Hand-over after the visit to a home-care brand that sells cleaning appliances and has them made under contract.

They want a corded window cleaning robot. It clings to the pane by vacuum, sprays its own water and wipes as it travels. Their customers live in flats and can't reach the outside of the glass. They forecast 50,000 a year.

What they ask for:
- Works on upright panes from 400 x 400 mm.
- At most 330 x 165 x 80 mm without rope and lead, and 1.2 kg with a full tank.
- Carries 50 ml of water and wets the glass ahead of the cloth on both sideways strokes.
- Cleans 0.2 m² a minute.
- Holds at least twice its own weight against sliding on clean, dry glass.
- When the mains fails it stays on the glass for 20 minutes and sounds an alarm.
- A safety rope backs this up. Its anchor takes a 400 N jerk.
- Runs from the brand's own adapter: 24 V, 5 A, with a 5.5 x 2.1 x 9.5 mm plug and an M8 x 0.75 lock nut. It draws 72 W in use.
- Works from 0 to 40 °C, with spilt water to be expected. IEC 60335-1 applies.
- The user changes the washable cloths without tools. The brand sells them as spares.
- The brand's repair desk opens the robot with ordinary screwdrivers and without breaking anything.

Price: 48 dollars ex works, which leaves about 36 for parts and labour. The brand pays for the tools and will own them, and it won't pay for functions that the user doesn't notice.

Our side: an appliance maker with an electronics line, assembly cells, a moulding hall and a toolroom. Regular suppliers cover castings, pressings, springs, turned parts, gears, rubber, foam, extrusions, textiles, motors, batteries, cable sets, plating and printing.

# The design

**What holds it to the glass, and what pulls it off**

1. I plan for 1.0 kg dry and 1.05 kg with water, so the weight is 10.3 N. At a working vacuum of 3 kPa, two suction cups of 116 mm press with 2 x π x 0.058² x 3,000 = 63 N. With an assumed friction of 0.5 that holds 32 N with both pads still, three times the weight. Friction on wet glass is the great unknown, to be measured before the fan is settled: the robot slides below 10.3 / 63 = 0.16, or 0.32 while one pad wipes.

2. One pad takes half the force, 32 N. If all of it acted at the carrier's 68.5 mm rim, turning the pad would take 32 x 0.5 x 0.0685 = 1.1 N m. I rate each wheel drive at 1.2 N m, and size its gears for 2.0 N m at peak.

**Walking without leaving tracks**

3. The layout is two round pads, 147 mm apart. One grips while its motor swings the body, the other wipes, and then they swap. The alternative is a body on two belts with a cloth between them. In 165 mm of width, two 25 mm belts leave 115 mm of cloth, and they drive on glass that has just been wetted. The pads are 148 mm over the pile, touch in the middle, and put only cloth on the pane. The price is the corners: a round pad leaves about 74 x 0.414 = 31 mm along the diagonal.

4. The wiping pad has to spin. Held still, it would drag with 16 N at 147 mm, or 2.4 N m, and the gripping pad can't hold that. At 33 rpm its rim moves at 0.24 m/s. A 30 degree swing covers 77 x 148 mm. With half of each strip overlapping, 0.2 m² a minute takes 35 swings, so 1.7 s each and 45 mm/s at the pad. Most of the friction then acts round the pad's own axis. The pad spins against the swing, so this friction helps to push the body round. But only the gripping pad then holds the weight, with 16 N or 1.5 times at most, for it also takes the spinning pad's reaction: up to 1.1 N m, as much as its own friction can hold, and more vacuum raises both. So the wiping pad must spin slower, at a speed to be found by test, until its drag at 147 mm offsets that reaction. Twice the weight takes at least 2 x 10.3 / 0.5 = 41 N a pad, so 3.9 kPa. That must come from tighter pads, to be worked out against the wheel drives' torque: a fan 1.14 times as fast would draw 50 x 1.14³ = 74 W by itself.

5. The robot works upright, tank end up, swinging about 15 degrees to each side. The weight then asks 10.3 x 0.0735 x sin 15° = 0.20 N m of the gripping pad. The swept width is about 225 mm, well inside a 400 mm pane.

**One fan for two pads**

6. A fan over each pad would keep one cup tight while the other leaks, but it means a second motor, driver and impeller. The price decides for one fan in the middle, with a duct to both wheels. A leak at one pad therefore weakens both, so the controller stops the wheels and sounds the buzzer when the vacuum drops below a limit, which the measured grip on wet glass will set. The sensor reads only the rope-end pad, so it must be shown to catch a leak at the other.

7. The 70 mm impeller runs at 22,000 rpm, 81 m/s at the rim. Air density times speed squared is 1.2 x 81² = 7.9 kPa, and we need 38% of that for 3 kPa, or 49% for 3.9 kPa. That is near the most that backward-curved blades give, and only at little flow, so it must be measured with the tighter pads. Impeller and shroud are PA6-GF30, welded together. A free ring at that speed carries 1,360 x 81² = 9 MPa.

8. Air passes through the cloth, the wheel's windows, ports in the chassis, the duct and the fan, and leaves by slots in the two finger recesses. A foam ring, squeezed from 5 to 3.5 mm, seals each turning wheel to the chassis.

**A strong drive in a flat body**

9. Upright, a 385-size motor is 43 mm long over its bosses. The output gear's top lies 36 mm above the glass, so a motor standing on that level reaches 79 mm, and 81 with the cover's wall: too high. So it lies flat, and a worm turns the corner.

10. The worm drives 36 teeth, then 11 drive 61: 200 to 1. The motor gives 14 mN m at 6,600 rpm. With an estimated efficiency of 52%, the wheel gets 0.014 x 200 x 0.52 = 1.46 N m at 33 rpm, against 1.2 needed, or 41 x 0.5 x 0.0685 = 1.4 at 3.9 kPa, which is too close for an estimate: the torque must be measured. The 2.0 N m peak takes 19 mN m, which the motor may give only briefly. The 6.3 degree lead angle is close to self-locking, but at over 50% efficiency the wheel can still turn the motor. Whether the motor's own friction holds it without a brake must be measured.

11. At 2.0 N m the output teeth carry 2.0 / 0.0244 = 82 N. On 7 mm of face at module 0.8 that is about 40 MPa, and moist PA6-GF30 breaks at about 100. Tooth fatigue at the rated 1.2 N m, or 24 MPa, must still be worked out. Gear, shaft and square wheel lug are one moulding between two 6801 bearings. The worm thrusts with about 28 N both ways. A 683 bearing in a chassis post takes this, between the worm's hub and an E-clip, so the motor's own bearings don't.

12. Each wheel rocks on its tapered lug and so lies flat by itself. The cloth carrier meets the belly after 2.2 mm, at about 2 degrees.

**Water without a pump**

13. A pump is money that the user doesn't see. The tank lies above the nozzles on the pane, so water runs down two silicone tubes to two ultrasonic discs at the waist, one on each flank. Whichever way the body swings, one of them leads. Wicks in the tubes carry water past trapped air. The tank is about 1,900 mm² by 28 mm: 53 ml.

14. Spilt water mustn't reach the electronics, so the filler sits in a closed well, sealed to the tank's neck by a foam washer. Exhaust air is damp, so both boards are to be varnished, all but the sockets, the switch, the buzzer and the pressure sensor.

**When the power or the grip goes**

15. A 14.8 V, 0.7 Ah battery keeps the fan and the buzzer going, and the wheels stop. The fan takes 1.6 A and the electronics up to 3.3 x 0.6 / 14.8 = 0.13 A, so it lasts 0.7 / 1.73 h = 24 minutes. The fan drops to 17,000 rpm and the vacuum to about 1.8 kPa: 38 N of pressing force, 1.8 times the weight at a friction of 0.5. The tighter pads must make this good: 3.9 x (17 / 22)² = 2.3 kPa and 49 N, or 2.4 times, at no cost in minutes.

16. The rope goes round a 4 x 24 mm stainless pin in two cheeks of the cover. Prongs on the chassis trap the pin, so it can't work out while the shell is closed.

**Wires**

17. No cable crosses a turning joint. The motor wires leave the greased gear rooms through notches under the duct gasket. Every lead plugs into the main board, and the harness to the cover has a loop so that the cover can be lifted off. A pressure sensor compares the rope-end pad with the open air.

**Making 50,000 a year**

- Shell, duct cover, fan housing, wheels and tank: moulded ABS, which is cheap at this volume and needs draft and even walls of about 2 mm. Bearing seats and gear pin holes are cut afterwards.
- Cloth carriers: moulded PP, for their spring tabs.
- Worm, pinion and impeller hub: brass from bar. The worm wheel is moulded acetal with hobbed teeth.
- Motor plate: stamped galvanised steel with a slotted foot, which sets the worm's centre distance.
- Seals and gasket: die-cut foam. Filler plug: pressed silicone.
- Bought: motors, fan motor, bearings, pins, screws, battery, piezo discs, tubes, wicks, cloths, rope, snap hook and lead.

**Putting it together, and opening it again**

1. Press gear pins and lower bearings into the chassis; fit the nozzles.
2. Press in the output gears and upper bearings. Lower each motor with worm and gear cluster in mesh, screw down its foot, grease.
3. Screw down the duct cover with its gasket, then the fan unit.
4. Fit tank, battery, main board, wicks, tubes and lead.
5. Fit window, button, cover board and anchor pin in the cover. Close it with six screws from below.
6. Stick in the wheel seals, screw on the wheels, snap on the clothed carriers, tie the rope.

For repair, the carriers pull off, one screw frees each wheel, and the six case screws are then in reach.

**Check against the brief**

- Size: met, 295 x 148 x 68 mm against 330 x 165 x 80.
- Mass: 1.05 kg full by plan, against 1.2; to be weighed.
- 400 mm panes: met on geometry, 295 mm long and 225 mm swept.
- Water: met, 53 ml against 50, with little to spare. Wetting ahead of the cloth: to be tested. The spray lands 95 mm from the gripping pad's axis, in a strip from 73 to 221 mm, so the nozzles must be moved or re-aimed unless the mist spreads that far.
- 0.2 m² a minute: to be tested.
- Twice the weight: three times on mains with both pads still, by estimate, to be tested; missed while one pad wipes, at 1.5 times at most, and on battery, at 1.8 times.
- 20 minutes on battery, with an alarm: 24 by estimate, with a buzzer on the main board; little to spare for a cold or aged battery. 20 minutes take 82% of its charge, so it must grow unless a test at 0 °C shows that much.
- 400 N on the rope: to be tested. I estimate 24 MPa in the cheeks, against 40 for ABS; the notch and the strength at 40 °C must still go into that sum.
- Adapter and 72 W: 3.0 A x 24 V = 72 W by budget at 3 kPa, which leaves nothing for a stronger fan, and 4.7 A with everything at its limit. The socket takes the given plug, and its 8 mm barrel the lock nut, once ordered with the M8 x 0.75 thread. Draw to be tested.
- Spilt water, 0 to 40 °C and IEC 60335-1: to be tested.
- Cloths without tools: met, the carriers snap off. Opening with screwdrivers: met for the shell, by eight cross-head screws. Two pressed bearings also hold the duct cover; that it lifts off unharmed is to be shown.
- Price: not costed; parts and labour must be added up against the 36 dollars before release. The single fan, the missing pump and the brushed motors without encoders serve it.

Weak spots: grip on wet glass, above all while one pad wipes, and on battery; the spinning pad's reaction, which the gripping pad must also hold; one leak weakening both pads; and a water feed that relies on its wicks when the tank isn't uppermost.

The model that follows doesn't have the tighter pads, with their higher vacuum, or the slower spin of the wiping pad yet. Both hold up its release, and so do the wet-glass measurement and the proof that the stop catches a leak at either pad.

design.py (build123d, millimetres) builds the pieces and their assembly, and ends with product, the parts list, where each made piece names the folder of its shop programs. Its other words: bodies: what moves as one, the first standing still; joins: how the copies of a body hold; joints: a tree, each at 0 in the pose drawn; stops: copies that meet at the end of a range; couples: gears, screws, belts and cables; followers: pushed along until they touch; springs: their two ends; cables: drawn only; order: each copy with the way it comes from, and how far; show: about six seconds of the product at work; stands: false if it is held, hung or bolted down; mounted: what a wall, door or bench holds; in_place: wound, tied or threaded where it sits; yearly: how many are made in a year; spec: the ratings, loads, sizes and flows of such a product; drives: what moves each axis; tools: tool points with their payload. Part 1 of 3:

FILE: design.py
"""Twin-disc window cleaning robot with two spray nozzles, standing as it does on a pane."""

import functools
import math

from build123d import *

# The robot's own axes: X along the body toward the tank, Y across, Z away from the glass.

# Shell
STAND = 194                     # height of the fan axis above the floor
WHEEL_X = 73.5
END_R, WAIST = 68, 62.5         # half widths at the wheels and at the waist
WAIST_ANGLE = 8.5               # at which the flanks leave the round ends
WALL, THIN, RIB = 2.2, 1.8, 1.2
FLOOR, SEAM, CREASE, CROWN = 25, 40, 58.5, 68
BELLY, CEILING = FLOOR - WALL, CROWN - WALL
FLANK, EDGE_R = 1.4, 1.6        # the flanks lean in from the seam to a rounded edge
CROWN_RUN, CROWN_R = 25, 120
FLAT = 55                       # belly and crown are flat this far in from the outline
LIP_IN, LIP_H = 1.15, 1.5
LABEL_X, LABEL_Y = 20, 35
GRIP_Z, GRIP_Y, GRIP_LEAN, GRIP_BLEND = 47.5, 52.5, 0.2, 1
GRIP_SECTIONS = [(0, 31.5, 7), (20, 42, 18)]      # out from the back wall, half length, corner radius
VENTS, VENT_PITCH, VENT_W, VENT_H, VENT_Z = 11, 4.4, 2, 9, 54.5
EYE_X, EYE_W, EYE_Z, EYE_FILLET = -127.5, 9, 48.5, 2.4          # the rope's notch
ANCHOR_X, ANCHOR_Z, ANCHOR_D, ANCHOR_L = -134.5, 55, 4, 24      # the steel pin across it
LEAD_ANGLE, GROMMET_D = 192, 7
CASE_SCREWS = [(s * x, s * y, z) for x, y, z in ((96, 53.8, 46), (81, -57.5, 46), (30, -53.5, 38)) for s in (1, -1)]
PILOT, CLEAR, BOSS = 2.3, 3.2, 6    # for 2.9 thread-forming screws
SMALL_PILOT = 1.75                  # for 2.2 thread-forming screws
WELD_RIDGE, WELD_BASE = 0.4, 0.6    # the energy director for an ultrasonic weld in ABS
SHEAR_H, SHEAR_FIT = 1, 0.2         # depth and interference of the shear joint for one in nylon

# Wheel drive: worm 1 to 36, spur gears 11 to 61
SPUR_M, PINION_TEETH, GEAR_TEETH, SHIFT = 0.8, 11, 61, 0.35
WORM_M, WORM_TEETH, WORM_PITCH_R = 0.8, 36, 3.6
BACKLASH = 0.08                 # off each tooth
SPUR_CENTRES, CLUSTER_ANGLE, WORM_WHEEL_R = SPUR_M * (PINION_TEETH + GEAR_TEETH) / 2, 46, WORM_M * WORM_TEETH / 2
CLUSTER_X = WHEEL_X + SPUR_CENTRES * math.cos(math.radians(CLUSTER_ANGLE))
CLUSTER_Y = SPUR_CENTRES * math.sin(math.radians(CLUSTER_ANGLE))
MOTOR_X, MOTOR_Y, MOTOR_Z = 77, CLUSTER_Y + WORM_WHEEL_R + WORM_PITCH_R, 39.5
MOTOR_D, MOTOR_L, MOTOR_BOSS, MOTOR_HOLES, MOTOR_SHAFT = 27.7, 38, 10, 16, 3    # size 385 can motor
MOTOR_TAGS, TAG_Z, WIRE_D, CRADLES = 8, 30.2, 1.4, (45, 70)
PLATE_T, PLATE_HOLE, PLATE_BEND = 1, 2.7, 1
FOOT_Z, FOOT_L, FOOT_W, FOOT_AT, FOOT_SLOT = 33, 9.4, 7, (5.7, 10.5), (3.8, 3)      # its screw: ahead of the motor's face, and beside its axis
FOOT_SCREW = (MOTOR_X + FOOT_AT[0], MOTOR_Y + FOOT_AT[1])
WORM_LEAD, WORM_R, WORM_ROOT = math.pi * WORM_M, WORM_PITCH_R + WORM_M, WORM_PITCH_R - 1.25 * WORM_M
WORM_END, WORM_HUB, WORM_L, WORM_HUB_D, WORM_GROOVE = 104.3, 4.6, 17, 4.4, 0.6
WORM_BORE, WORM_RELIEF, WORM_GRIP = MOTOR_SHAFT - 0.02, 3.1, 7
TAIL_D, TAIL_W, TAIL_POST = 7, 3, 45        # ball bearing 683 at the worm's end, and the top of its post
CLIP_D, CLIP_T, CLIP_GROOVE, CLIP_LAND = 4.5, 0.5, 1.9, 1       # E-clip DIN 6799 behind it, and the shaft beyond its groove
PINION_Z, PINION_L, PINION_R, GEAR_Z, GEAR_W, WORM_WHEEL_W = 28.5, 14, SPUR_M * (PINION_TEETH / 2 + 1 + SHIFT), 29, 7, 5.6
WORM_WHEEL_Z, SPLINE_R = PINION_Z + PINION_L - WORM_WHEEL_W, 5
PIN_D, PIN_L, PIN_Z, PIN_CORE = 3, 22, 24.4, 2.5
PIN_TIGHT, PIN_FREE, PIN_TOP = PIN_D - 0.03, PIN_D + 0.03, PIN_Z + PIN_L + 0.2
SHAFT_D, BEARING_D, BEARING_W = 12, 21, 5   # sealed ball bearing 6801
BEARING_Z, BEARING_SEAT = (24.5, 40.2), BEARING_D - 0.06
LUG, LUG_R, LUG_Z, LUG_PIVOT, LUG_NECK, FLOAT = 9, 1.2, 12, 16, 21.3, 2.5       # the wheel rocks on its lug by FLOAT degrees at most
LUG_TIP_D, LUG_TIP_Z, LUG_RING = 5.6, 9, (5.5, 1.5)                             # O-ring 5.5 x 1.5

# Gear rooms, air duct and fan
DUCT_Z, GASKET_T, GASKET_SQUEEZE = 33, 2, 0.65
DUCT_TOP, DOME_Z = DUCT_Z + THIN, 48
ROOM_R, HUMP_R, HUMP_X, HUMP_Y = 26, 14.6, (35, 87), 24
ROOM_X, AIR_Y = WHEEL_X - ROOM_R, HUMP_Y - THIN
GEAR_END = [(90.4, -ROOM_R, ROOM_R - 1), (110, 17.2, 16.3), (110, 45.2, 3)]
MOTOR_BAY = [(HUMP_X[1], GEAR_END[2][1], 3.5), (HUMP_X[1], MOTOR_Y + HUMP_R, 2), (HUMP_X[0], MOTOR_Y + HUMP_R, 2)]
GEAR_ROOM = GEAR_END + MOTOR_BAY + [(HUMP_X[0], HUMP_Y, 2), (ROOM_X, HUMP_Y, 2), (ROOM_X, -ROOM_R, ROOM_R - 1)]
DOME = GEAR_END + [(ROOM_X, GEAR_END[2][1], 3), GEAR_ROOM[-1]]
AIR_SIDE = [(-25, AIR_Y, 20), (-38, ROOM_R, 20)]
AIR, DUCT = ([(s * x, s * y, r) for s in (1, -1) for x, y, r in half + AIR_SIDE] for half in (
    [(61, -ROOM_R, 1.5), (ROOM_X - THIN, -14.1, ROOM_R - 1 + THIN), (ROOM_X - THIN, AIR_Y, 2)], GEAR_END + MOTOR_BAY + [(HUMP_X[0], AIR_Y, 5)]))
DUCT_SCREWS = [(29, 50), (-29, -48)] + [(s * x, s * y) for x, y in ((116, 37), (92, -26.3), (31.5, -33)) for s in (1, -1)]
PORT_R, HUB_RIBS = 38.3, 6
SEAL_R, SEAL_T, SEAL_SEAT = (39, 44), 5, BELLY + 0.5
SCROLL_R, SCROLL_OFFSET, TONGUE, OUTLET_ANGLE, OUTLET_L = 39, 2.6, 22, 45, 22
FAN_TOP, FAN_SEAT, FAN_EAR_R, FAN_EARS = 45, 49.2, 46.5, (-25, 118, 155, 298)
FAN_MOTOR_D, FAN_MOTOR_H, FAN_MOTOR_BOSS, FAN_HOLES_R, FAN_SHAFT, FAN_VENT = 36, 14.5, 12, 10, 3, 4.5
IMPELLER_R, EYE_R, BLADES, BLADE_Z, BLADE_H, BLADE_T, BLADE_SWEEP, DISC_T = 35, 12, 9, 37, 5.5, 1, 70, 1.4
HUB_D, HUB_L, HUB_BORE, HUB_GROOVE, HUB_NECK = 5.6, 6, FAN_SHAFT - 0.02, 1.1, 4.8
HUB_Z = BLADE_Z + BLADE_H + DISC_T - HUB_L

# Wheel, ring and cloth
PAD_R, PILE, TUFT_H, TUFT_PITCH, CLOTH_SECTORS = 74, 6, 2.2, 2.8, 8
RING_R, RING_RIM, RING_TOP, TABS, TAB_ANGLE, RING_GABLE = 68.5, 13, 20.6, 6, 10, 5.5
WHEEL_R, WHEEL_BACK, WHEEL_EDGE, WHEEL_RIBS, WHEEL_LEAD_IN, WINDOW_R = 58, 19.8, 18.6, 24, 2.6, (24.5, 37)

# Spray
NOZZLE_Y, NOZZLE_Z, NOZZLE_TILT, NOZZLE_D, NOZZLE_EYE = 50, 17.3, 30, 18.6, 9.4
PIEZO_D, PIEZO_T, CAP_T, CAP_BEAD, PIEZO_RING = 16, 0.8, 1.2, 0.42, (8, 1.5)        # O-ring 8 x 1.5
SEAT_R, SEAT_NECK, SEAT_GROOVE, SEAT_BACK, SEAT_HEAD, SEAT_S, SEAT_L, SEAT_SCREWS = 8.5, 8, 1.15, 4.4, 7.3, 9.5, 11.4, 11.6
POD_Y, POD_R = 47.5, 11
TUBE_D, TUBE_BORE, TUBE_Z, SPIGOT_D, SPIGOT_BARB, SPIGOT_BORE, WICK_D = 6, 4, 52.4, 4.3, 0.23, 2.4, 2
TANK = [(32, -55, 3.5), (93, 0, 62.3), (32, 55, 3.5)]     # 50 ml
TANK_ANGLE, TANK_WALL, TANK_Z, TANK_TOP = -20, 1.6, FLOOR + 0.3, 55.4
TANK_EARS, SPIGOTS, SPIGOT_L = [(22, -8), (22, 26)], (5, 13), 7
FILLER_X, FILLER_D, FILLER_Z, FLAP_L, FLAP_W = 123, 8, 60, 26, 14
NECK_D, FILLER_SEAL_W, WELL_Z = FILLER_D + 2 * TANK_WALL, 3, TANK_TOP + TANK_WALL + GASKET_T - GASKET_SQUEEZE

# Electrics
BATTERY, BATTERY_AT = (53, 19, 30), (62.5, -40.5)
BOARD = [(-46, -25, 2), (-46, 48, 2), (-104, 48, 2), (-122, 28, 2), (-122, -25, 2)]
BOARD_Z, BOARD_T, BOARD_POSTS = 51, 1.6, [(-51, 43), (-108, 33.6), (-118, -16)]
SENSOR_AT, SENSOR_PORTS, SENSOR_PORT_Z, AIR_TUBE, AIR_TUBE_BEND = (-110, 19.8), 4.2, 3, (4, 2.5), 7
VACUUM_TAP, AMBIENT_TAP = (-105, SENSOR_AT[1] - SENSOR_PORTS / 2), (-129.5, SENSOR_AT[1] + SENSOR_PORTS / 2)     # inside the wheel seal, and outside it
TAP_Z = (FLOOR + 3, BOARD_Z + BOARD_T + SENSOR_PORT_Z - 3 * AIR_TUBE_BEND)
SOCKETS = {"rope motor": -16, "left nozzle": -8, "battery": 2.2, "fan": 15, "right nozzle": 26.4, "tank motor": 34.4}   # along the edge toward the fan
INLET_X, HARNESS_X, TAPE_T = -106, -62, 1
INLET_PITCH, INLET_PEG, INLET_PEG_D = 3, (INLET_X, BOARD[0][1] + 4.6), 3      # Micro-Fit 3.0 socket, low enough for the cover's slope
PANEL_X, PANEL_L, PANEL_W, BUTTON_X, BUTTON_D = -71, 44, 22, -82, 16
SWITCH_H, SWITCH_TRAVEL, BUTTON_PLAY, CUSHION_R, CUSHION_T = 3.1, 0.3, 0.3, (6.2, 9.2), 3
BUTTON_TRAVEL = BUTTON_PLAY + SWITCH_TRAVEL
KEY_BOARD, KEY_BOARD_TOP, KEY_SCREW_Y, KEY_HOLE = (44, 42), 61.4, 17.5, 2.4

# Lead, rope and carabiner
CORD_D, ROPE_D = 4, 4
LEAD_PATH = [(-152, -23, 42), (-154, -33, 46), (-153.3, -44, 49), (-149.5, -60, 55), (-136.8, -83.3, 62),
             (-112.5, -104.5, 64), (-81.6, -127, 68), (-53.8, -145.2, 70)]
SOCKET_AT, SOCKET_ANGLE = (-29.6, -159, 72), -24
HANK_AT, HANK_ANGLE, HANK_R, HANK_WRAPS = (-140, 63.5, 80), 49, 7.6, 6
HANK_ENDS = (-48, 46, -42, 52, -50, 42, -45, 50, -41)
HOOK_AT, HOOK_ANGLE, HOOK_ROLL = (-67, 127, 84), 25, 48
HOOK_WIRE, HOOK_SMALL, HOOK_LARGE, HOOK_CENTRES = 4.8, 5.5, 9.5, 27     # snap hook DIN 5299 C


# ---------------------------------------------------------------- shapes that many pieces use

def polar(r, angle):
    return r * math.cos(math.radians(angle)), r * math.sin(math.radians(angle))


def rect(x0, x1, y0, y1, r=0):
    return [(x0, y0, r), (x1, y0, r), (x1, y1, r), (x0, y1, r)]


def outline(corners, grow=0.0, z=0.0):
    """A closed wire through corners (x, y, radius), counter-clockwise, moved outward by grow."""
    spots, turns = [Vector(c[0], c[1], z) for c in corners], []
    for k, corner in enumerate(corners):
        p, r = spots[k], corner[2] if len(corner) > 2 else 0
        u, v = (p - spots[k - 1]).normalized(), (spots[(k + 1) % len(spots)] - p).normalized()
        turn = math.atan2(u.cross(v).Z, u.dot(v))
        side, a, b = math.copysign(1, turn), Vector(u.Y, -u.X), Vector(v.Y, -v.X)
        if r and r + side * grow > 0.05:
            centre = p - u * r * math.tan(abs(turn) / 2) - a * r * side
            turns.append([centre + n * (r * side + grow) for n in (a, (a + b).normalized(), b)])
        else:
            turns.append([p + (a + b) * (grow / (1 + math.cos(turn)))])
    edges = []
    for before, points in zip(turns[-1:] + turns, turns):
        if (points[0] - before[-1]).length > 1e-5:
            edges.append(Edge.make_line(before[-1], points[0]))
        if len(points) == 3:
            edges.append(Edge.make_three_point_arc(*points))
    return Wire(edges)


def flank(low, high):
    """The plane or cone between two like edges."""
    a, b = low.position_at(0), high.position_at(0)
    if low.geom_type == GeomType.LINE:
        return Face(Wire.make_polygon([a, low.position_at(1), high.position_at(1), b]))
    side = (a - low.arc_center).cross(low.tangent_at(0))
    return Face.revolve(Edge.make_line(a, b), math.degrees(low.length / low.radius), Axis(low.arc_center, side))


def prism(corners, z0, z1, grow=0.0, draft=0.7):
    """The outline raised from z0 to z1; it narrows on its way by the draft."""
    if not draft:
        return Solid.extrude(Face(outline(corners, grow, z0)), (0, 0, z1 - z0))
    foot, head = outline(corners, grow, z0), outline(corners, grow - math.tan(math.radians(draft)) * abs(z1 - z0), z1)
    return Solid(Shell([Face(foot), Face(head), *map(flank, foot.edges(), head.edges())]))


def turned(*corners, angle=360):
    """A body of revolution about Z, from corners (radius, z, edge radius)."""
    return Solid.revolve(Face(outline(list(corners))).rotate(Axis.X, 90), angle, Axis.Z)


def peg(d, z0, z1, draft=0.7, at=(0, 0)):
    """A round boss or hole, d across at z0, that narrows toward z1 by the draft."""
    tip = d / 2 - math.tan(math.radians(draft)) * abs(z1 - z0)
    return Pos(at[0], at[1]) * turned((0, z0), (d / 2, z0), (tip, z1), (0, z1))


def rib(a, b, z0, z1, t=RIB):
    """A drafted rib from a to b that stands on z0."""
    way = Vector(b[0] - a[0], b[1] - a[1])
    return Pos(*a) * Rot(0, 0, math.degrees(math.atan2(way.Y, way.X))) * prism(rect(0, way.length, -t / 2, t / 2), z0, z1, draft=0.6)


def ear(at, root, r=3.7):
    """The outline of a lug that reaches from root out round at."""
    u = (Vector(*at) - Vector(*root)).normalized() * r
    v = Vector(-u.Y, u.X)
    return [(*tuple(Vector(*p) + w)[:2], edge) for p, w, edge in ((root, -v, 0), (at, u - v, r), (at, u + v, r), (root, v, 0))]


def pilot(at, z0, z1, d=PILOT):
    """The cored hole for a thread-forming screw, d across at half its depth, with its lead-in at z0."""
    lead, lean = math.copysign(0.4, z1 - z0), math.tan(math.radians(0.55)) * abs(z1 - z0) / 2
    return Pos(at[0], at[1]) * turned((0, z0), (d / 2 + lean + 0.4, z0), (d / 2 + lean, z0 + lead), (d / 2 - lean, z1), (0, z1))


def both(*shapes):
    """The shapes at the tank end, and again half a turn about the fan."""
    return [Rot(0, 0, turn) * shape for turn in (0, 180) for shape in shapes]


def along_x(shape, y=0.0, z=0.0):
    """Lays a shape's Z along X, and its Y along Z."""
    return Plane((0, y, z), x_dir=(0, 1, 0), z_dir=(1, 0, 0)) * shape


def headings(points):
    """The way that a smooth line takes through each of its points."""
    ahead = [(b - a).normalized() for a, b in zip(points, points[1:])]
    return [(u + v).normalized() for u, v in zip(ahead[:1] + ahead, ahead + ahead[-1:])]


def bent(points, start=None, end=None):
    """A smooth path through the points, two arcs from each to the next."""
    points = [Vector(*p) for p in points]
    ways, edges = headings(points), []
    ways[0], ways[-1] = Vector(start or ways[0]).normalized(), Vector(end or ways[-1]).normalized()
    for p, u, q, v in zip(points, ways, points[1:], ways[1:]):
        step = q - p
        a, b = 2 * (1 - u.dot(v)), step.dot(u + v)
        leg = step.dot(step) / (math.sqrt(b * b + a * step.dot(step)) + b)
        middle = (p + u * leg + q - v * leg) / 2
        edges += [Edge.make_tangent_arc(p, u, middle), Edge.make_tangent_arc(middle, q - v * leg - middle, q)]
    return edges


def tube(edges, d, bore=0.0):
    """A cord or hose along lines and arcs."""
    start = Plane(edges[0].position_at(0), z_dir=edges[0].tangent_at(0))
    section = Face(Wire.make_circle(d / 2, start), [Wire.make_circle(bore / 2, start)] if bore else [])
    return Solid.sweep(section, Wire(edges))


def gear_face(m, teeth, z=0.0, shift=0.0, backlash=BACKLASH):
    """Involute teeth of 20 degrees, one of them on +X."""
    pitch, pressure = m * teeth / 2, math.radians(20)
    base, root, tip = pitch * math.cos(pressure), pitch + m * (shift - 1.25), pitch + m * (shift + 1)
    involute = lambda a: math.tan(a) - a
    thick = m * (math.pi / 2 + 2 * shift * math.tan(pressure)) - backlash
    half = lambda r: math.degrees(thick / 2 / pitch + involute(pressure) - involute(math.acos(min(base / r, 1))))
    low, edges = max(base, root), []
    for k in range(teeth):
        spot = lambda r, side, on=0: Vector(*polar(r, 360 * (k + on) / teeth + side * half(r)), z)
        for side in (-1, 1):
            edges.append(Edge.make_three_point_arc(*(spot(r, side) for r in (low, (low + tip) / 2, tip))))
            if low > root:
                edges.append(Edge.make_line(spot(root, side), spot(low, side)))
        edges += [Edge.make_line(spot(tip, -1), spot(tip, 1)), Edge.make_line(spot(root, 1), spot(root, -1, 1))]
    return Face(Wire(edges))


# ---------------------------------------------------------------- the waisted shell

def plan_arcs():
    """Half of the outline, a round end and a hollow flank of three arcs: centre, radius, and the angles of the outward normal."""
    (c1, s1), (c2, s2) = polar(1, WAIST_ANGLE / 3), polar(1, WAIST_ANGLE)
    run, rise = WHEEL_X - END_R * s2, END_R * c2 - WAIST
    cross = s1 * (c1 - c2) - (s2 - s1) * (1 - c1)
    middle, side = (run * (c1 - c2) - rise * (s2 - s1)) / cross, (rise * s1 - run * (1 - c1)) / cross
    x, y = WHEEL_X - (END_R + side) * s2, (END_R + side) * c2
    return [((WHEEL_X, 0), END_R, -90 - WAIST_ANGLE, 90 + WAIST_ANGLE), ((x, y), -side, 90 + WAIST_ANGLE / 3, 90 + WAIST_ANGLE),
            ((0, WAIST + middle), -middle, 90 - WAIST_ANGLE / 3, 90 + WAIST_ANGLE / 3), ((-x, y), -side, 90 - WAIST_ANGLE, 90 - WAIST_ANGLE / 3)]


def plan(inset, z):
    """The shell's outline, moved in by inset."""
    edges = [Edge.make_three_point_arc(*(Vector(*centre, z) + polar(r - inset, a) for a in (a0, (a0 + a1) / 2, a1))) for centre, r, a0, a1 in plan_arcs()]
    return Face(Wire(both(*edges)))


def slab(inset, z0, z1):
    return Solid.extrude(plan(inset, z0), (0, 0, z1 - z0))


def hull(section, grow):
    """A section (outward, z, radius) carried round the outline, with the middle filled."""
    face = Face(outline(section, grow)).rotate(Axis.X, 90)
    heights = [corner[1] for corner in section]
    with BuildPart() as body:
        add(both(*(Pos(*centre) * Rot(0, 0, a0) * Solid.revolve(Pos(r, 0) * face, a1 - a0, Axis.Z) for centre, r, a0, a1 in plan_arcs())))
        add(slab(FLAT + grow, min(heights) - grow, max(heights) + grow))
    return body.part


@functools.cache
def tray_body(grow=0.0):
    """The chassis as one solid, running on past the seam."""
    past = 6
    return hull([(-FLAT, BELLY), (-FLANK, BELLY, EDGE_R), (FLANK * past / (SEAM - BELLY), SEAM + past), (-FLAT, SEAM + past)], grow)


@functools.cache
def crown_body(grow=0.0):
    """The top cover as one solid, running on past the seam."""
    past = 6
    return hull([(-FLAT, SEAM - past), (FLANK * past / (CREASE - SEAM), SEAM - past), (-FLANK, CREASE, EDGE_R),
                 (-CROWN_RUN, CROWN, CROWN_R), (-FLAT, CROWN)], grow)


@functools.cache
def grip_scoops(grow=0.0):
    """The two finger recesses in the cover's shoulders."""
    rise, sections = CROWN + 2 - GRIP_Z, []
    for out, x, r in GRIP_SECTIONS:
        x, y = x - grow / 2, GRIP_Y + out - grow
        corners = [(-x, 0, r), (x, 0, r), (x + GRIP_LEAN * rise, rise), (-x - GRIP_LEAN * rise, rise)]
        sections.append(Plane((0, y, GRIP_Z - out / 25), x_dir=(-1, 0, 0), z_dir=(0, 1, 0.04)) * outline(corners, grow))
    with BuildPart() as scoop:
        add(Solid.make_loft(sections, ruled=True))
        fillet(scoop.faces().sort_by(Axis.Y)[0].edges().sort_by(Axis.Z)[:-1], 3.5 + grow)
    return both(scoop.part)


def eye_notch():
    """The rope's way round the anchor pin, rounded so that it starts no crack."""
    with BuildPart() as notch:
        add(prism(rect(-150, EYE_X, -EYE_W / 2, EYE_W / 2, EYE_FILLET + 0.4), EYE_Z, CROWN + 2, draft=-3))
        fillet(notch.edges().group_by(Axis.Z)[0], EYE_FILLET)
    return notch.part


def anchor_slot():
    """The pin's way in from below; it ends under the crown, in a seat that grips it."""
    r, half = ANCHOR_D / 2 - 0.03, ANCHOR_L / 2 + 0.2
    seat = Pos(ANCHOR_X, 0, ANCHOR_Z) * Rot(90, 0, 0) * peg(2 * r, -half, half, 0)
    return seat + prism(rect(ANCHOR_X - r, ANCHOR_X + r, -half, half), ANCHOR_Z, EYE_Z - 4, draft=-1.2)


def eye_block(wall):
    """What the cover keeps round the rope's notch, and the cheeks that bear the pin; they flare into the flank."""
    side, cheek, back = EYE_W / 2 + 0.7, ANCHOR_L / 2 + 0.2, ANCHOR_X + ANCHOR_D / 2 + 0.3
    half = [(-150, -cheek - 12), (ANCHOR_X - 2, -cheek - 1.2, 6), (back, -cheek, 1.5), (back, -side, 3.2), (EYE_X + 0.4, -side, 1.5)]
    return prism(half + [(x, -y, *r) for x, y, *r in half[::-1]], EYE_Z - wall, CROWN + 2, wall, -1)


def filler_well(wall):
    """What the cover keeps round the filler plug."""
    return prism(FLAP, FILLER_Z - wall * (FILLER_Z - WELL_Z) / 2, CROWN + 2, wall, -1)


def lead_notch(way, reach=2):
    """The grommet's seat at the seam, open upward (1) or downward (-1)."""
    r = GROMMET_D / 2
    ends = [(-r + 0.1, -r, 1), (r - 0.1, -r, 1), (r + 0.2, 2 * r), (-r - 0.2, 2 * r)]
    notch = Rot(0, 0, 90 - 90 * way) * prism(ends, END_R - 5, END_R + reach, draft=0)
    return Pos(-WHEEL_X, 0) * Rot(0, 0, LEAD_ANGLE) * along_x(notch, z=SEAM)


NOZZLE = Pos(0, NOZZLE_Y, NOZZLE_Z) * Rot(NOZZLE_TILT, 0, 0)
PANEL = rect(PANEL_X - PANEL_L / 2, PANEL_X + PANEL_L / 2, -PANEL_W / 2, PANEL_W / 2, PANEL_W / 2)
FLAP = rect(FILLER_X - FLAP_W / 2, FILLER_X + FLAP_W / 2, -FLAP_L / 2, FLAP_L / 2, FLAP_W / 2)
TANK_PLACE = Pos(WHEEL_X, 0) * Rot(0, 0, TANK_ANGLE)
TAIL = Pos(WORM_END + TAIL_W / 2, MOTOR_Y)
TAIL_POCKET = rect(-TAIL_W / 2 - 0.05, TAIL_W / 2 + 0.05, -TAIL_D / 2 - 0.02, TAIL_D / 2 + 0.02)


def pod_plug(r, depth, way, draft=1):
    """A plug on the pod's axis: what lies above (1) or below (-1) the slanted face at that depth behind the nozzle."""
    plug = peg(2 * r, BELLY + 14 * way, BELLY - 14 * way, draft, (0, POD_Y))
    return plug.split(Plane(NOZZLE * Pos(0, 0, depth)), Keep.TOP if way > 0 else Keep.BOTTOM)


@functools.cache
def tray_room(wall):
    """What lies inside the chassis, behind a wall of that thickness."""
    depth = SEAT_S + wall * THIN / WALL
    with BuildPart() as room:
        add(tray_body(-wall))
        bridge = prism(rect(-5, 5, POD_Y, WAIST), BELLY, SEAM).split(Plane(NOZZLE * Pos(0, 0, depth)), Keep.BOTTOM)
        add(both(pod_plug(POD_R + wall * THIN / WALL, depth, -1), bridge), mode=Mode.SUBTRACT)
        add(both(pod_plug(POD_R - wall * THIN / WALL, depth, 1)))
    return room.part


def tower(x, y, z, grow=0.0):
    """The well from below in which a case screw sits."""
    return peg(6.2 + 2 * grow, z - 1.6 + grow, BELLY + grow, -0.6, (x, y))


def screw_roots():
    """Each duct screw, and the nearest place on the wall."""
    middle = outline(DUCT, THIN / 2)
    return [(at, tuple(middle.closest_points(Vector(*at))[0])[:2]) for at in DUCT_SCREWS]


def make_chassis(stock=0.0):
    """Tray with nozzle pods, bearing seats, air ports, the walls of duct and gear rooms and the posts for all units. The moulding has stock in its seats."""
    wall_top = DUCT_Z - GASKET_T + GASKET_SQUEEZE
    with BuildPart() as chassis:
        add(tray_body())
        split(bisect_by=Plane.XY.offset(SEAM), keep=Keep.BOTTOM)
        add(slab(LIP_IN, SEAM, SEAM + LIP_H))
        add(both(pod_plug(POD_R, SEAT_S, 1)))
        add(both(pod_plug(POD_R, SEAT_S, -1) & slab(0, BELLY, SEAM), pod_plug(POD_R - 0.4, SEAT_S, -1)), mode=Mode.SUBTRACT)
        add(tray_room(WALL), mode=Mode.SUBTRACT)
        # in each pod an opening that passes the tube and the lead's plug, and two slots for the nozzle's screws
        holes = [rect(-3.4, 3.4, -3.4, 5.4, 1.5)] + [rect(x - 1.2, x + 1.2, -1.5, 1.5, 1.1) for x in (-SEAT_SCREWS / 2, SEAT_SCREWS / 2)]
        add(both(*(Pos(0, (NOZZLE * Pos(0, 0, SEAT_S + THIN / 2)).position.Y) * prism(hole, BELLY - 6, SEAM, draft=0) for hole in holes)), mode=Mode.SUBTRACT)
        # stepped field for the rating label
        add([prism(rect(-LABEL_X, LABEL_X, -LABEL_Y, LABEL_Y, 2), BELLY, BELLY + deep, grow, 0) for deep, grow in ((0.2, 1.2), (0.4, -0.8))], mode=Mode.SUBTRACT)
        add(lead_notch(1), mode=Mode.SUBTRACT)
        # walls that part the air duct from the two gear rooms, with their screw bosses and open notches for the motors' wires
        add(prism(DUCT, FLOOR, wall_top, THIN) - [prism(AIR, FLOOR, wall_top, draft=-0.7), *both(prism(GEAR_ROOM, FLOOR, wall_top, draft=-0.7))])
        for at, root in screw_roots():
            add([peg(BOSS, FLOOR, DUCT_Z, at=at), rib(at, root, FLOOR, wall_top - 1, 1.4)])
        add([pilot(at, DUCT_Z, FLOOR - 0.9) for at in DUCT_SCREWS], mode=Mode.SUBTRACT)
        notch = prism(rect(HUMP_X[0] - 3, HUMP_X[0] + 1, -WIRE_D / 2 - 0.05, WIRE_D / 2 + 0.05), TAG_Z - WIRE_D / 2 - 0.05, DUCT_Z, draft=-1)
        add(both(*(Pos(0, MOTOR_Y + s * MOTOR_TAGS / 2) * notch for s in (1, -1))), mode=Mode.SUBTRACT)
        # air ports, the seats of the wheel seals round them, and the lower bearing seats
        hub, top = Pos(WHEEL_X, 0), BEARING_Z[0] + BEARING_W
        add(both(prism(AIR, BELLY, FLOOR, -0.3, 0) & hub * peg(2 * PORT_R, BELLY, FLOOR, 0),
                 hub * turned(*rect(SEAL_R[0] - 0.1, SEAL_R[1] + 0.1, BELLY, SEAL_SEAT))), mode=Mode.SUBTRACT)
        add(both(peg(BEARING_D + 2 * THIN, FLOOR, top, at=(WHEEL_X, 0)),
                 *(hub * Rot(0, 0, 360 * k / HUB_RIBS) * rib((BEARING_D / 2 + 1, 0), (ROOM_R + 0.8, 0), FLOOR, FLOOR + 2.5) for k in range(HUB_RIBS))))
        add(both(hub * bearing_seat(BEARING_Z[0], top, BELLY, stock)), mode=Mode.SUBTRACT)
        # bosses of the gear pins and of the motors' feet, and cradles that catch the motors in a fall
        add(both(peg(7, FLOOR, PINION_Z - 0.2, at=(CLUSTER_X, CLUSTER_Y)), peg(BOSS + 0.4, FLOOR, FOOT_Z, at=FOOT_SCREW),
                 rib(FOOT_SCREW, (FOOT_SCREW[0], MOTOR_Y + HUMP_R + 0.8), FLOOR, wall_top - 1, 1.4)))
        add(both(*pin_hole(PINION_Z - 0.2, PIN_Z, PIN_TIGHT - 2 * stock), pilot(FOOT_SCREW, FOOT_Z, FLOOR - 1.05)), mode=Mode.SUBTRACT)
        can = along_x(peg(MOTOR_D + 0.5, 0, MOTOR_X, 0), MOTOR_Y, MOTOR_Z)
        add(both(*(rib((x, MOTOR_Y - 10), (x, MOTOR_Y + 10), FLOOR, FLOOR + 4) - can for x in CRADLES)))
        # posts whose pockets hold the worms' bearings both ways, and so take their thrust
        collar = CLIP_D / 2 + 0.4
        post = prism(TAIL_POCKET, TAIL_POST, FLOOR, 1.4, -0.6) + [rib((-9, 0), (6, 0), FLOOR, wall_top - 1, 1.4), rib((0, 0), (0, 7.3), FLOOR, wall_top - 1, 1.4)]
        post -= [prism(TAIL_POCKET, TAIL_POST, FLOOR, 0.05, 0.55), prism(TAIL_POCKET, TAIL_POST, TAIL_POST - 0.6, 0.4, 35),
                 along_x(prism([(-collar, -collar, collar - 0.1), (collar, -collar, collar - 0.1), (collar + 0.15, 7), (-collar - 0.15, 7)], -4, 4, draft=0), z=MOTOR_Z)]
        add(both(TAIL * post, TAIL * rib((-2, 0), (2, 0), FLOOR, MOTOR_Z - TAIL_D / 2, 1.4)))
        # pad under the tank, and the nipples of the two pressure tubes
        add([peg(8, FLOOR, TANK_Z - 0.05, 0, (FILLER_X, 0))] + [Pos(*at) * turned(
            (0, FLOOR), (2.4, FLOOR), (2.35, TAP_Z[0] - 0.3), (1.6, TAP_Z[0] - 0.3), (1.5, TAP_Z[1]), (0, TAP_Z[1])) for at in (VACUUM_TAP, AMBIENT_TAP)])
        add([Pos(*at) * turned((0, BELLY), (1.3, BELLY), (1.25, FLOOR + 1), (0.62, FLOOR + 1.8), (0.54, TAP_Z[1]), (0, TAP_Z[1])) for at in (VACUUM_TAP, AMBIENT_TAP)], mode=Mode.SUBTRACT)
        # fork that rises into the cover's slot and traps the anchor pin
        prong = prism(rect(-ANCHOR_D / 2 + 0.2, ANCHOR_D / 2 - 0.2, -1, 1, 0.4), ANCHOR_Z - ANCHOR_D / 2 - 0.1, FLOOR, draft=-0.55)
        add([Pos(ANCHOR_X, s * (EYE_W / 2 + 1.3)) * prong for s in (1, -1)] + [rib((ANCHOR_X, -EYE_W / 2 - 1), (ANCHOR_X, EYE_W / 2 + 1), FLOOR, EYE_Z - 0.1, 1.8)])
        # battery pocket
        (bx, by), bl, bw = BATTERY_AT, BATTERY[0] / 2 + 1, BATTERY[1] / 2 + 1
        add([rib((bx + s * bl, by - 3), (bx + s * bl, by + 5), FLOOR, FLOOR + 5) for s in (1, -1)]
            + [rib((bx - 18, by - bw), (bx + 10, by - bw), FLOOR, FLOOR + 5)])
        # posts of the main board and towers of the case screws
        add([peg(BOSS, BOARD_Z, FLOOR, -0.7, at) for at in BOARD_POSTS] + [tower(*at, 1.6) for at in CASE_SCREWS])
        add([pilot(at, BOARD_Z, BOARD_Z - 10) for at in BOARD_POSTS] + [peg(3.2, BOARD_Z - 10, BELLY, -0.6, at) for at in BOARD_POSTS], mode=Mode.SUBTRACT)
        add([tower(*at) for at in CASE_SCREWS] + [peg(CLEAR, at[2], at[2] - 2, 0, at) for at in CASE_SCREWS], mode=Mode.SUBTRACT)
    return chassis.part


def bearing_seat(z0, mouth, end, stock):
    """A bored seat from its shoulder at z0 to its mouth, and the relief behind the shoulder that clears the inner ring."""
    r, lead = BEARING_SEAT / 2, math.copysign(0.5 + stock, mouth - z0)
    return turned((0, end), (r - 1.4, end), (r - 1.3, z0), (r - stock, z0), (r - stock, mouth - lead), (r + 0.5, mouth), (0, mouth))


def pin_hole(mouth, end, d):
    """The reamed hole for a gear pin; the cored hole runs on past it."""
    at, inward, flare = (CLUSTER_X, CLUSTER_Y), math.copysign(1, end - mouth), PIN_D / 2 + 0.4
    reamed = turned((0, mouth), (flare, mouth), (d / 2, mouth + inward * (flare - d / 2)), (d / 2, end), (0, end))
    return [Pos(*at) * reamed, peg(PIN_CORE, end, end + 0.55 * inward, 0, at)]


def vent_slots():
    slot = along_x(prism(rect(-VENT_W / 2, VENT_W / 2, -VENT_H / 2, VENT_H / 2, 0.9), GRIP_Y + 4, GRIP_Y - 4, 0.1, 1.5), z=VENT_Z)
    return both(*(Pos((k - VENTS // 2) * VENT_PITCH, 0) * Rot(0, 0, 90) * slot for k in range(VENTS)))


def make_top_cover():
    """Crowned cover with two vented grip recesses, the rope's notch and the filler well."""
    with BuildPart() as cover:
        add(crown_body())
        add(grip_scoops(), mode=Mode.SUBTRACT)
        fillet(cover.edges(Select.NEW), GRIP_BLEND)
        split(bisect_by=Plane.XY.offset(SEAM), keep=Keep.TOP)
        add(crown_body(-WALL).cut(*grip_scoops(2), eye_block(2), filler_well(2)), mode=Mode.SUBTRACT)
        add(slab(LIP_IN - 0.1, SEAM, SEAM + LIP_H + 0.2), mode=Mode.SUBTRACT)
        # screw bosses, and two ribs that keep the tank down
        add([rib((FILLER_X - 11, y), (FILLER_X - 1, y), CROWN, TANK_TOP + TANK_WALL + 0.3) & crown_body(-1) for y in (-19, 19)])
        add([(peg(BOSS - 0.4, z, CROWN, -0.6, (x, y)) - grip_scoops(1)) & crown_body(-1) for x, y, z in CASE_SCREWS])
        add([peg(4.6, KEY_BOARD_TOP, CEILING + 0.5, -1, (BUTTON_X, s * KEY_SCREW_Y)) for s in (1, -1)])
        add([pilot((x, y), z, z + (12.5 if z > SEAM else 8.5)) for x, y, z in CASE_SCREWS], mode=Mode.SUBTRACT)
        add([pilot((BUTTON_X, s * KEY_SCREW_Y), KEY_BOARD_TOP, CROWN - 1.1, SMALL_PILOT) for s in (1, -1)], mode=Mode.SUBTRACT)
        # a finger lip over the slots of each recess
        reach = VENTS * VENT_PITCH / 2 + 2
        lip = along_x(turned((0, -reach), (2.4, 4 - reach, 8), (2.4, reach - 4, 8), (0, reach)), GRIP_Y - 1.6, VENT_Z + VENT_H / 2 + 2)
        add(both(lip & grip_scoops(1.5)[0] & crown_body()))
        add(vent_slots(), mode=Mode.SUBTRACT)
        # rope eye; the slit in its floor drains the shell on the pane
        add([eye_notch(), anchor_slot()], mode=Mode.SUBTRACT)
        add(lead_notch(-1), mode=Mode.SUBTRACT)
        # opening for the light window, and a closed well round the tank's neck that keeps spilt water out of the shell
        add([prism(PANEL, CEILING - 1, CROWN + 1, 0.12, 0), prism(FLAP, FILLER_Z, CROWN, 0.15, -1), peg(NECK_D + 1, WELL_Z, FILLER_Z, 0, (FILLER_X, 0))], mode=Mode.SUBTRACT)
    return cover.part


# ---------------------------------------------------------------- duct and fan

def hump(grow=0.0):
    """The room over a drive motor; one corner gives way to the fan."""
    r, lean = HUMP_R + grow, 0.3
    arch = lambda z: [(-r - lean * (z < 0), z, 0), (r + lean * (z < 0), z, 0)]
    section = arch(DUCT_Z - MOTOR_Z) + [(r, r, r - 0.3), (-r, r, r - 0.3)]
    x0, x1 = HUMP_X
    ends = prism([(x0 + 6.2, HUMP_Y - 5), (x1, HUMP_Y - 5), (x1, 2 * MOTOR_Y), (x0, 2 * MOTOR_Y), (x0, HUMP_Y + 8)], DUCT_Z, CREASE, grow, 1)
    return along_x(prism(section, HUMP_X[0] - 4, HUMP_X[1] + 4, draft=0), MOTOR_Y, MOTOR_Z) & ends


def duct_rooms(grow=0.0):
    return both(prism(DOME, DUCT_Z, DOME_Z - THIN + grow, grow, 1), hump(grow))


def volute(grow):
    """Plan of the fan's casing: two half circles about offset centres, each running out straight to its outlet."""
    r = SCROLL_R + grow
    half = [(SCROLL_OFFSET - r, -r, r), (SCROLL_OFFSET + r, -r, r), (SCROLL_OFFSET + r, OUTLET_L), (0, OUTLET_L), (SCROLL_OFFSET - r, 0)]
    return both(Rot(0, 0, OUTLET_ANGLE) * Face(outline(half)))


def scrolls(grow, t, start, end, z0, z1):
    """Two walls, t thick, along the casing's plan: from the angle start to so far past the half circle."""
    r, quarter = SCROLL_R + grow, (180 - start) / 4
    corner = lambda r, angle: (*polar(r / math.cos(math.radians(quarter)), angle), r)
    side = lambda r: [(*polar(math.hypot(r, t / 2), 180 + start - math.degrees(math.atan(t / 2 / r))), 0.4 * t), corner(r, 180 + start + quarter), corner(r, -quarter), (r, end, 0.4 * t)]
    return both(Rot(0, 0, OUTLET_ANGLE) * Pos(SCROLL_OFFSET, 0) * prism(side(r + t) + side(r)[::-1], z0, z1))


FAN_LUGS = [ear(polar(FAN_EAR_R, a), polar(SCROLL_R - 2, a)) for a in FAN_EARS]


def make_duct_cover(stock=0.0):
    """Lid of the air duct and the gear rooms: gear domes, motor humps, upper bearing seats and the fan's inlet. The moulding has stock in its seats."""
    under, ears = DOME_Z - THIN, [polar(FAN_EAR_R, a) for a in FAN_EARS]
    hub, pin_boss = Pos(WHEEL_X, 0), PINION_Z + PINION_L + 0.4
    with BuildPart() as lid:
        with BuildSketch(Plane.XY.offset(DUCT_Z)):
            add(Face(outline(DUCT, 3.2)))
            add(volute(THIN + 0.6) + [Face(outline(lug)) for lug in FAN_LUGS + [ear(at, root) for at, root in screw_roots()]])
            with Locations(*DUCT_SCREWS):
                Circle(CLEAR / 2, mode=Mode.SUBTRACT)
        extrude(amount=THIN)
        add(duct_rooms(THIN))
        # stiffening grid and a round pad on each dome
        grid = [rib((x, -20), (x, 22), DOME_Z, DOME_Z + 1.2) for x in (WHEEL_X - 12, WHEEL_X + 12)]
        grid += [rib((51, y), (x, y), DOME_Z, DOME_Z + 1.2) for x, y in ((88, -12), (96, 0), (100, 12))]
        add(both(*grid, peg(20, DOME_Z, DOME_Z + 1.2, 0, (WHEEL_X, 0))))
        add(duct_rooms(), mode=Mode.SUBTRACT)
        # bearing seats, pin bosses, rings that keep the worm wheels on, fingers that keep the worms' bearings down, and ribs that catch the motors in a fall
        add(both(peg(BEARING_D + 2 * THIN, under, BEARING_Z[1], at=(WHEEL_X, 0)),
                 peg(6.6, under, pin_boss, at=(CLUSTER_X, CLUSTER_Y)), TAIL * prism(TAIL_POCKET, under, MOTOR_Z + TAIL_D / 2 + 0.05, -0.1, 1),
                 Pos(CLUSTER_X, CLUSTER_Y) * turned((SPLINE_R + 0.5, under), (SPLINE_R + 1.8, under), (SPLINE_R + 1.7, pin_boss + 0.2), (SPLINE_R + 0.6, pin_boss + 0.2))))
        add(both(hub * bearing_seat(BEARING_Z[1] + BEARING_W, BEARING_Z[1], under + 1, stock), *pin_hole(pin_boss, PIN_TOP, PIN_FREE - 2 * stock)), mode=Mode.SUBTRACT)
        can = along_x(peg(MOTOR_D + 0.5, 0, MOTOR_X, 0), MOTOR_Y, MOTOR_Z)
        add(both(*((rib((x, MOTOR_Y - 16), (x, MOTOR_Y + 16), CREASE, MOTOR_Z + 9, 1.4) & hump(THIN / 2)) - can for x in CRADLES)))
        # fan inlet, the lips that centre the housing, and its bosses
        add(scrolls(-RIB - 0.05, RIB, 60, 2, DUCT_TOP, DUCT_TOP + 1))
        add(peg(2 * (EYE_R + DISC_T + 0.5), DUCT_Z, DUCT_TOP, 0), mode=Mode.SUBTRACT)
        tank_ears = [tuple((TANK_PLACE * Pos(*at)).position) for at in TANK_EARS]
        add([peg(BOSS, DUCT_TOP, FAN_TOP, at=at) for at in ears] + [peg(BOSS, DOME_Z, TANK_TOP, at=at) for at in tank_ears])
        add([pilot(at, FAN_TOP, DUCT_TOP) for at in ears] + [pilot(at, TANK_TOP, DOME_Z - 1) for at in tank_ears], mode=Mode.SUBTRACT)
        # rest for the main board's free corner
        add(rib((-50, -9), (-50, -3), DOME_Z, BOARD_Z - 0.1))
    return lid.part


def make_duct_gasket():
    """Self-adhesive foam, stuck under the duct cover; it seals the air duct against the shell and against both gear rooms."""
    with BuildPart() as gasket:
        with BuildSketch():
            add(Face(outline(DUCT, 2.7), [outline(AIR, -0.9), *both(outline(GEAR_ROOM, -0.4))]))
        extrude(amount=GASKET_T)
    return gasket.part


def make_fan_housing():
    """Twin volute with a widening outlet toward each vent, and a collar for the motor."""
    top, collar, dish = FAN_TOP + THIN, FAN_MOTOR_D / 2 + 0.4, 28
    with BuildPart() as housing:
        with BuildSketch(Plane.XY.offset(FAN_TOP)):
            add(volute(THIN + 0.1) + [Face(outline(lug)) for lug in FAN_LUGS])
            Circle(dish, mode=Mode.SUBTRACT)
        extrude(amount=THIN)
        add(turned((dish, FAN_TOP), (dish, top), (25, top, 2), (collar + THIN, FAN_SEAT),
                   (collar + THIN - 0.2, FAN_SEAT + 4), (collar + 0.2, FAN_SEAT + 4), (collar, FAN_SEAT), (FAN_MOTOR_BOSS / 2 + 0.05, FAN_SEAT),
                   (FAN_MOTOR_BOSS / 2 + 0.05, FAN_SEAT - THIN), (collar + 1, FAN_SEAT - THIN, 2), (24, FAN_TOP, 2)))
        add(scrolls(0, THIN, TONGUE, OUTLET_L - 0.2, FAN_TOP, DUCT_TOP + 0.1))
        add([peg(CLEAR, FAN_TOP, top, 0, polar(FAN_EAR_R, a)) for a in FAN_EARS], mode=Mode.SUBTRACT)
        with PolarLocations(FAN_HOLES_R, 3):
            add(peg(PLATE_HOLE, FAN_TOP, FAN_SEAT, 0), mode=Mode.SUBTRACT)
        # cooling air for the motor
        with PolarLocations(FAN_HOLES_R + 3, 3, 60):
            add(peg(FAN_VENT, FAN_TOP, FAN_SEAT, 0), mode=Mode.SUBTRACT)
    return housing.part


def hub_blank():
    """The impeller hub's outside, with a groove that locks it in the plastic."""
    r, low, high = HUB_D / 2, (HUB_L - HUB_GROOVE) / 2, (HUB_L + HUB_GROOVE) / 2
    return turned((0, 0), (r, 0), (r, low), (HUB_NECK / 2, low), (HUB_NECK / 2, high), (r, high), (r, HUB_L), (0, HUB_L))


def make_impeller_hub():
    """Knurled brass bush, reamed for a press fit on the fan's shaft."""
    with BuildPart() as hub:
        add(hub_blank())
        add(turned((0, 0), (HUB_BORE / 2, 0), (HUB_BORE / 2, HUB_L - 0.3), (HUB_BORE / 2 + 0.3, HUB_L), (0, HUB_L)), mode=Mode.SUBTRACT)
    return hub.part


def blade(*levels, end=0.99):
    """A backward-curved blade through levels (thickness, z)."""
    stations = [(EYE_R + DISC_T + 0.6, 0), (23.5, -0.62 * BLADE_SWEEP), (IMPELLER_R - 0.5, -BLADE_SWEEP)]
    centre = Edge.make_three_point_arc(*(Vector(*polar(*s)) for s in stations))
    sides = lambda t, z: [[centre.position_at(u) + centre.tangent_at(u).cross(Vector(0, 0, side * t / 2)) + (0, 0, z) for u in (0.02, 0.5, end)] for side in (1, -1)]
    section = lambda a, b: Wire([Edge.make_three_point_arc(*a), Edge.make_line(a[2], b[2]), Edge.make_three_point_arc(*b[::-1]), Edge.make_line(b[0], a[0])])
    return Solid.make_loft([section(*sides(*level)) for level in levels], ruled=True)


def make_impeller():
    """Back disc with nine blades, moulded round the hub; their ends are bevelled to enter the shroud's grooves.
    After welding the wheel is balanced to G6.3 by trimming the discs' rims, which stand beyond the blades."""
    back, boss = BLADE_Z + BLADE_H, HUB_D / 2 + 1.6
    with BuildPart() as impeller:
        add(turned((0, HUB_Z), (boss, HUB_Z), (boss + 0.3, back, 1.5), (IMPELLER_R, back), (IMPELLER_R, back + DISC_T), (0, back + DISC_T)))
        add(Pos(0, 0, HUB_Z) * hub_blank(), mode=Mode.SUBTRACT)
        with PolarLocations(0, BLADES):
            add(blade((BLADE_T + 0.15, back), (BLADE_T, BLADE_Z + 0.3), (BLADE_T - SHEAR_FIT - 0.1, BLADE_Z)))
    return impeller.part


def make_impeller_shroud():
    """Front disc; its eye dips into the inlet. Each blade is welded into a groove that is narrower than it, between two beads: a shear joint."""
    r, groove, top = EYE_R + DISC_T, BLADE_T - SHEAR_FIT, BLADE_Z + SHEAR_H
    with BuildPart() as shroud:
        add(turned((EYE_R, DUCT_Z + 0.6), (r, DUCT_Z + 0.6), (r, BLADE_Z - DISC_T), (IMPELLER_R, BLADE_Z - DISC_T), (IMPELLER_R, BLADE_Z), (EYE_R, BLADE_Z)))
        with PolarLocations(0, BLADES):
            add(blade((groove + 2.1, BLADE_Z), (groove + 1.9, top), end=0.93))
            add(blade((groove, BLADE_Z), (groove + 0.04, top), end=0.93), mode=Mode.SUBTRACT)
    return shroud.part

def make_fan_motor():
    """Flat brushless motor with its driver inside and vents at both ends; the face is on z = 0."""
    r, bore = FAN_MOTOR_D / 2, FAN_SHAFT / 2 + 0.05
    with BuildPart() as motor:
        add(turned((bore, -THIN), (FAN_MOTOR_BOSS / 2, -THIN), (FAN_MOTOR_BOSS / 2, 0), (r, 0, 0.5),
                   (r, FAN_MOTOR_H - 1, 1.2), (5, FAN_MOTOR_H - 1), (4.5, FAN_MOTOR_H), (bore, FAN_MOTOR_H)))
        with PolarLocations(FAN_HOLES_R, 3):
            add(peg(2.5, 0, 4, 0), mode=Mode.SUBTRACT)
        with PolarLocations(FAN_HOLES_R + 3, 3, 60):
            add(peg(FAN_VENT, 0, 2, 0), mode=Mode.SUBTRACT)
        with PolarLocations(11, 6):
            add(prism(rect(-1.2, 1.2, -3.5, 3.5, 1.1), FAN_MOTOR_H - 2, FAN_MOTOR_H, draft=0), mode=Mode.SUBTRACT)
    return motor.part


def make_fan_rotor():
    """Its rear end stands on the anvil while the hub is pressed on flush."""
    with BuildPart() as rotor:
        add(peg(FAN_SHAFT, HUB_Z - FAN_SEAT, FAN_MOTOR_H + 0.2, 0))
        chamfer(rotor.edges().sort_by(Axis.Z)[0], 0.3)
    return rotor.part


# ---------------------------------------------------------------- wheel drive

def make_drive_motor():
    """Brushed can motor; the face is on z = 0 and the shaft points to +Z."""
    r, bore = MOTOR_D / 2, MOTOR_SHAFT / 2 + 0.05
    with BuildPart() as motor:
        add(turned((bore, -MOTOR_L - 2.5), (MOTOR_BOSS / 2, -MOTOR_L - 2.5, 0.8), (MOTOR_BOSS / 2, -MOTOR_L), (r, -MOTOR_L, 0.4), (r, 0, 1),
                   (MOTOR_BOSS / 2, 0), (MOTOR_BOSS / 2, 2.5, 0.5), (bore, 2.5)))
        add([peg(2.5, 0, -4, 0, (0, s * MOTOR_HOLES / 2)) for s in (1, -1)], mode=Mode.SUBTRACT)
        add([Pos(s * MOTOR_TAGS / 2, TAG_Z - MOTOR_Z) * prism(rect(-1, 1, -0.25, 0.25), -MOTOR_L, -MOTOR_L - 2.8, draft=0) for s in (1, -1)])
    return motor.part


def make_drive_rotor():
    """Its rear end stands on the anvil while worm and bearing are pressed on; the clip's groove has a chamfer that leads the worm's bore over it."""
    r, near = MOTOR_SHAFT / 2, WORM_END + TAIL_W - MOTOR_X
    far = near + CLIP_T + 0.05
    with BuildPart() as rotor:
        add(peg(MOTOR_SHAFT, -MOTOR_L - 3, far + CLIP_LAND, 0))
        chamfer(rotor.edges().sort_by(Axis.Z)[-1], 0.3)
        add(turned((CLIP_GROOVE / 2, near), (r - 0.15, near), (r, near - 0.3), (r, far), (CLIP_GROOVE / 2, far)), mode=Mode.SUBTRACT)
    return rotor.part


def make_worm_clip():
    """Bears on the bearing's inner ring when the worm thrusts toward the motor; it is open toward +X."""
    with BuildPart() as clip:
        with BuildSketch():
            Circle(CLIP_D / 2)
            Circle(CLIP_GROOVE / 2, mode=Mode.SUBTRACT)
            Polygon((0, -0.7), (CLIP_D / 2, -0.95), (CLIP_D / 2, 0.95), (0, 0.7), align=None, mode=Mode.SUBTRACT)
        extrude(amount=CLIP_T)
    return clip.part


FOOT_EDGES, FOOT_BEND = (FOOT_AT[1] - FOOT_W / 2, FOOT_AT[1] + FOOT_W / 2), FOOT_Z - MOTOR_Z + PLATE_T + PLATE_BEND


def plate_outline(end, r=0.0):
    """The motor plate's face, with the strip for its foot running down to end."""
    inner, outer = FOOT_EDGES
    return [(-8, -11.5, 3), (inner - 1.5, -11.5, 1), (inner - 1.5, FOOT_BEND + 1.2, 0.7), (inner, FOOT_BEND + 1.2, 0.7), (inner, end, r), (outer, end, r),
            (outer, 3, 3), (4.5, 11.5, 4), (-8, 11.5, 5)]


def make_motor_plate():
    """Angle that carries the motor. The slot in its foot sets the worm's centre distance, and leaves its length to the bearing."""
    knee, sole = PLATE_T + PLATE_BEND, FOOT_Z - MOTOR_Z
    with BuildPart() as plate:
        with BuildSketch():
            add(Face(outline(plate_outline(FOOT_BEND))))
            Circle(MOTOR_BOSS / 2 + 0.05, mode=Mode.SUBTRACT)
            with GridLocations(0, MOTOR_HOLES, 1, 2):
                Circle(PLATE_HOLE / 2, mode=Mode.SUBTRACT)
        extrude(amount=PLATE_T)
        add(along_x(Rot(0, 0, 180) * turned(*rect(PLATE_BEND, knee, *FOOT_EDGES), angle=90), FOOT_BEND, knee))
        with BuildSketch(Plane.XZ.offset(-sole)):
            add(Face(outline([(FOOT_EDGES[0], knee), (FOOT_EDGES[1], knee), (FOOT_EDGES[1], FOOT_L, 1), (FOOT_EDGES[0], FOOT_L, 1)])))
            with Locations(FOOT_AT[::-1]):
                SlotOverall(*FOOT_SLOT, rotation=90, mode=Mode.SUBTRACT)
        extrude(amount=PLATE_T, dir=(0, 1, 0))
    return plate.part


def make_worm():
    """Single-start right-hand worm; the groove crosses +X at whole leads from z = 0. Its hub bears on the bearing, and only its far end grips the shaft."""
    flank = (WORM_R + 0.2 - WORM_ROOT) * math.tan(math.radians(20)) + WORM_GROOVE / 2
    section = outline([(WORM_ROOT, -WORM_GROOVE / 2), (WORM_R + 0.2, -flank), (WORM_R + 0.2, flank), (WORM_ROOT, WORM_GROOVE / 2)])
    groove = Solid.sweep(Face(section).rotate(Axis.X, 90), Wire([Edge.make_helix(WORM_LEAD, WORM_LEAD, WORM_PITCH_R)]), is_frenet=True)
    with BuildPart() as worm:
        add(Rot(0, 0, 90) * turned((WORM_RELIEF / 2 + 0.1, 0), (WORM_HUB_D / 2, 0), (WORM_HUB_D / 2, WORM_HUB), (WORM_R, WORM_HUB), (WORM_R, WORM_L - 0.5),
                                   (WORM_R - 0.5, WORM_L), (WORM_BORE / 2, WORM_L), (WORM_BORE / 2, WORM_L - WORM_GRIP),
                                   (WORM_RELIEF / 2, WORM_L - WORM_GRIP), (WORM_RELIEF / 2, 0.1)))
        for k in range(int(WORM_HUB / WORM_LEAD), int(WORM_L / WORM_LEAD) + 1):
            add(Pos(0, 0, k * WORM_LEAD) * groove, mode=Mode.SUBTRACT)
    return worm.part


def make_pinion():
    """Runs on the gear pin. At its upper end the teeth are turned down to a spline and a shoulder for the worm wheel."""
    bore, edge, shoulder = PIN_FREE / 2, 0.4, PINION_L - WORM_WHEEL_W
    with BuildPart() as pinion:
        add(Solid.extrude(gear_face(SPUR_M, PINION_TEETH, shift=SHIFT), (0, 0, PINION_L)))
        add(turned((bore, 0), (PINION_R - edge, 0), (PINION_R + edge, 2 * edge), (PINION_R + edge, shoulder), (SPLINE_R, shoulder), (SPLINE_R, PINION_L - edge),
                   (SPLINE_R - edge, PINION_L), (bore + 0.3, PINION_L), (bore, PINION_L - 0.3)), mode=Mode.INTERSECT)
    return pinion.part


def make_worm_wheel(hobbed=True):
    """Pressed on the pinion, whose teeth key it. Its own teeth are right-handed at the worm's lead angle, and one lies on +X level with the worm."""
    hub, rim, web = SPLINE_R + 1.9, WORM_WHEEL_R - 1.25 * WORM_M - 1.8, 2.2
    twist = math.degrees(WORM_M / (2 * WORM_PITCH_R) / WORM_WHEEL_R)
    teeth = Rot(0, 0, twist * (WORM_WHEEL_Z - MOTOR_Z)) * gear_face(WORM_M, WORM_TEETH)
    with BuildPart() as wheel:
        add(Solid.extrude_linear_with_rotation(teeth, (0, 0, 0), (0, 0, WORM_WHEEL_W), twist * WORM_WHEEL_W) if hobbed else peg(2 * (WORM_WHEEL_R + WORM_M) + 0.05, WORM_WHEEL_W, 0, 0.55))
        add(turned((hub + 0.1, web, 0.5), (rim - 0.1, web, 0.5), (rim, WORM_WHEEL_W), (hub, WORM_WHEEL_W)), mode=Mode.SUBTRACT)
        spline = Solid.extrude(gear_face(SPUR_M, PINION_TEETH, 0, SHIFT, BACKLASH + 0.06), (0, 0, WORM_WHEEL_W)) & peg(2 * SPLINE_R - 0.08, 0, WORM_WHEEL_W, 0)
        add([spline, peg(2 * SPLINE_R - 1.5, 0, WORM_WHEEL_W, 0)], mode=Mode.SUBTRACT)
        add(turned((0, 0), (SPLINE_R + 0.2, 0), (SPLINE_R - 0.8, 1), (0, 1)), mode=Mode.SUBTRACT)
    return wheel.part


LUG_SQUARE = rect(-LUG / 2, LUG / 2, -LUG / 2, LUG / 2, LUG_R)
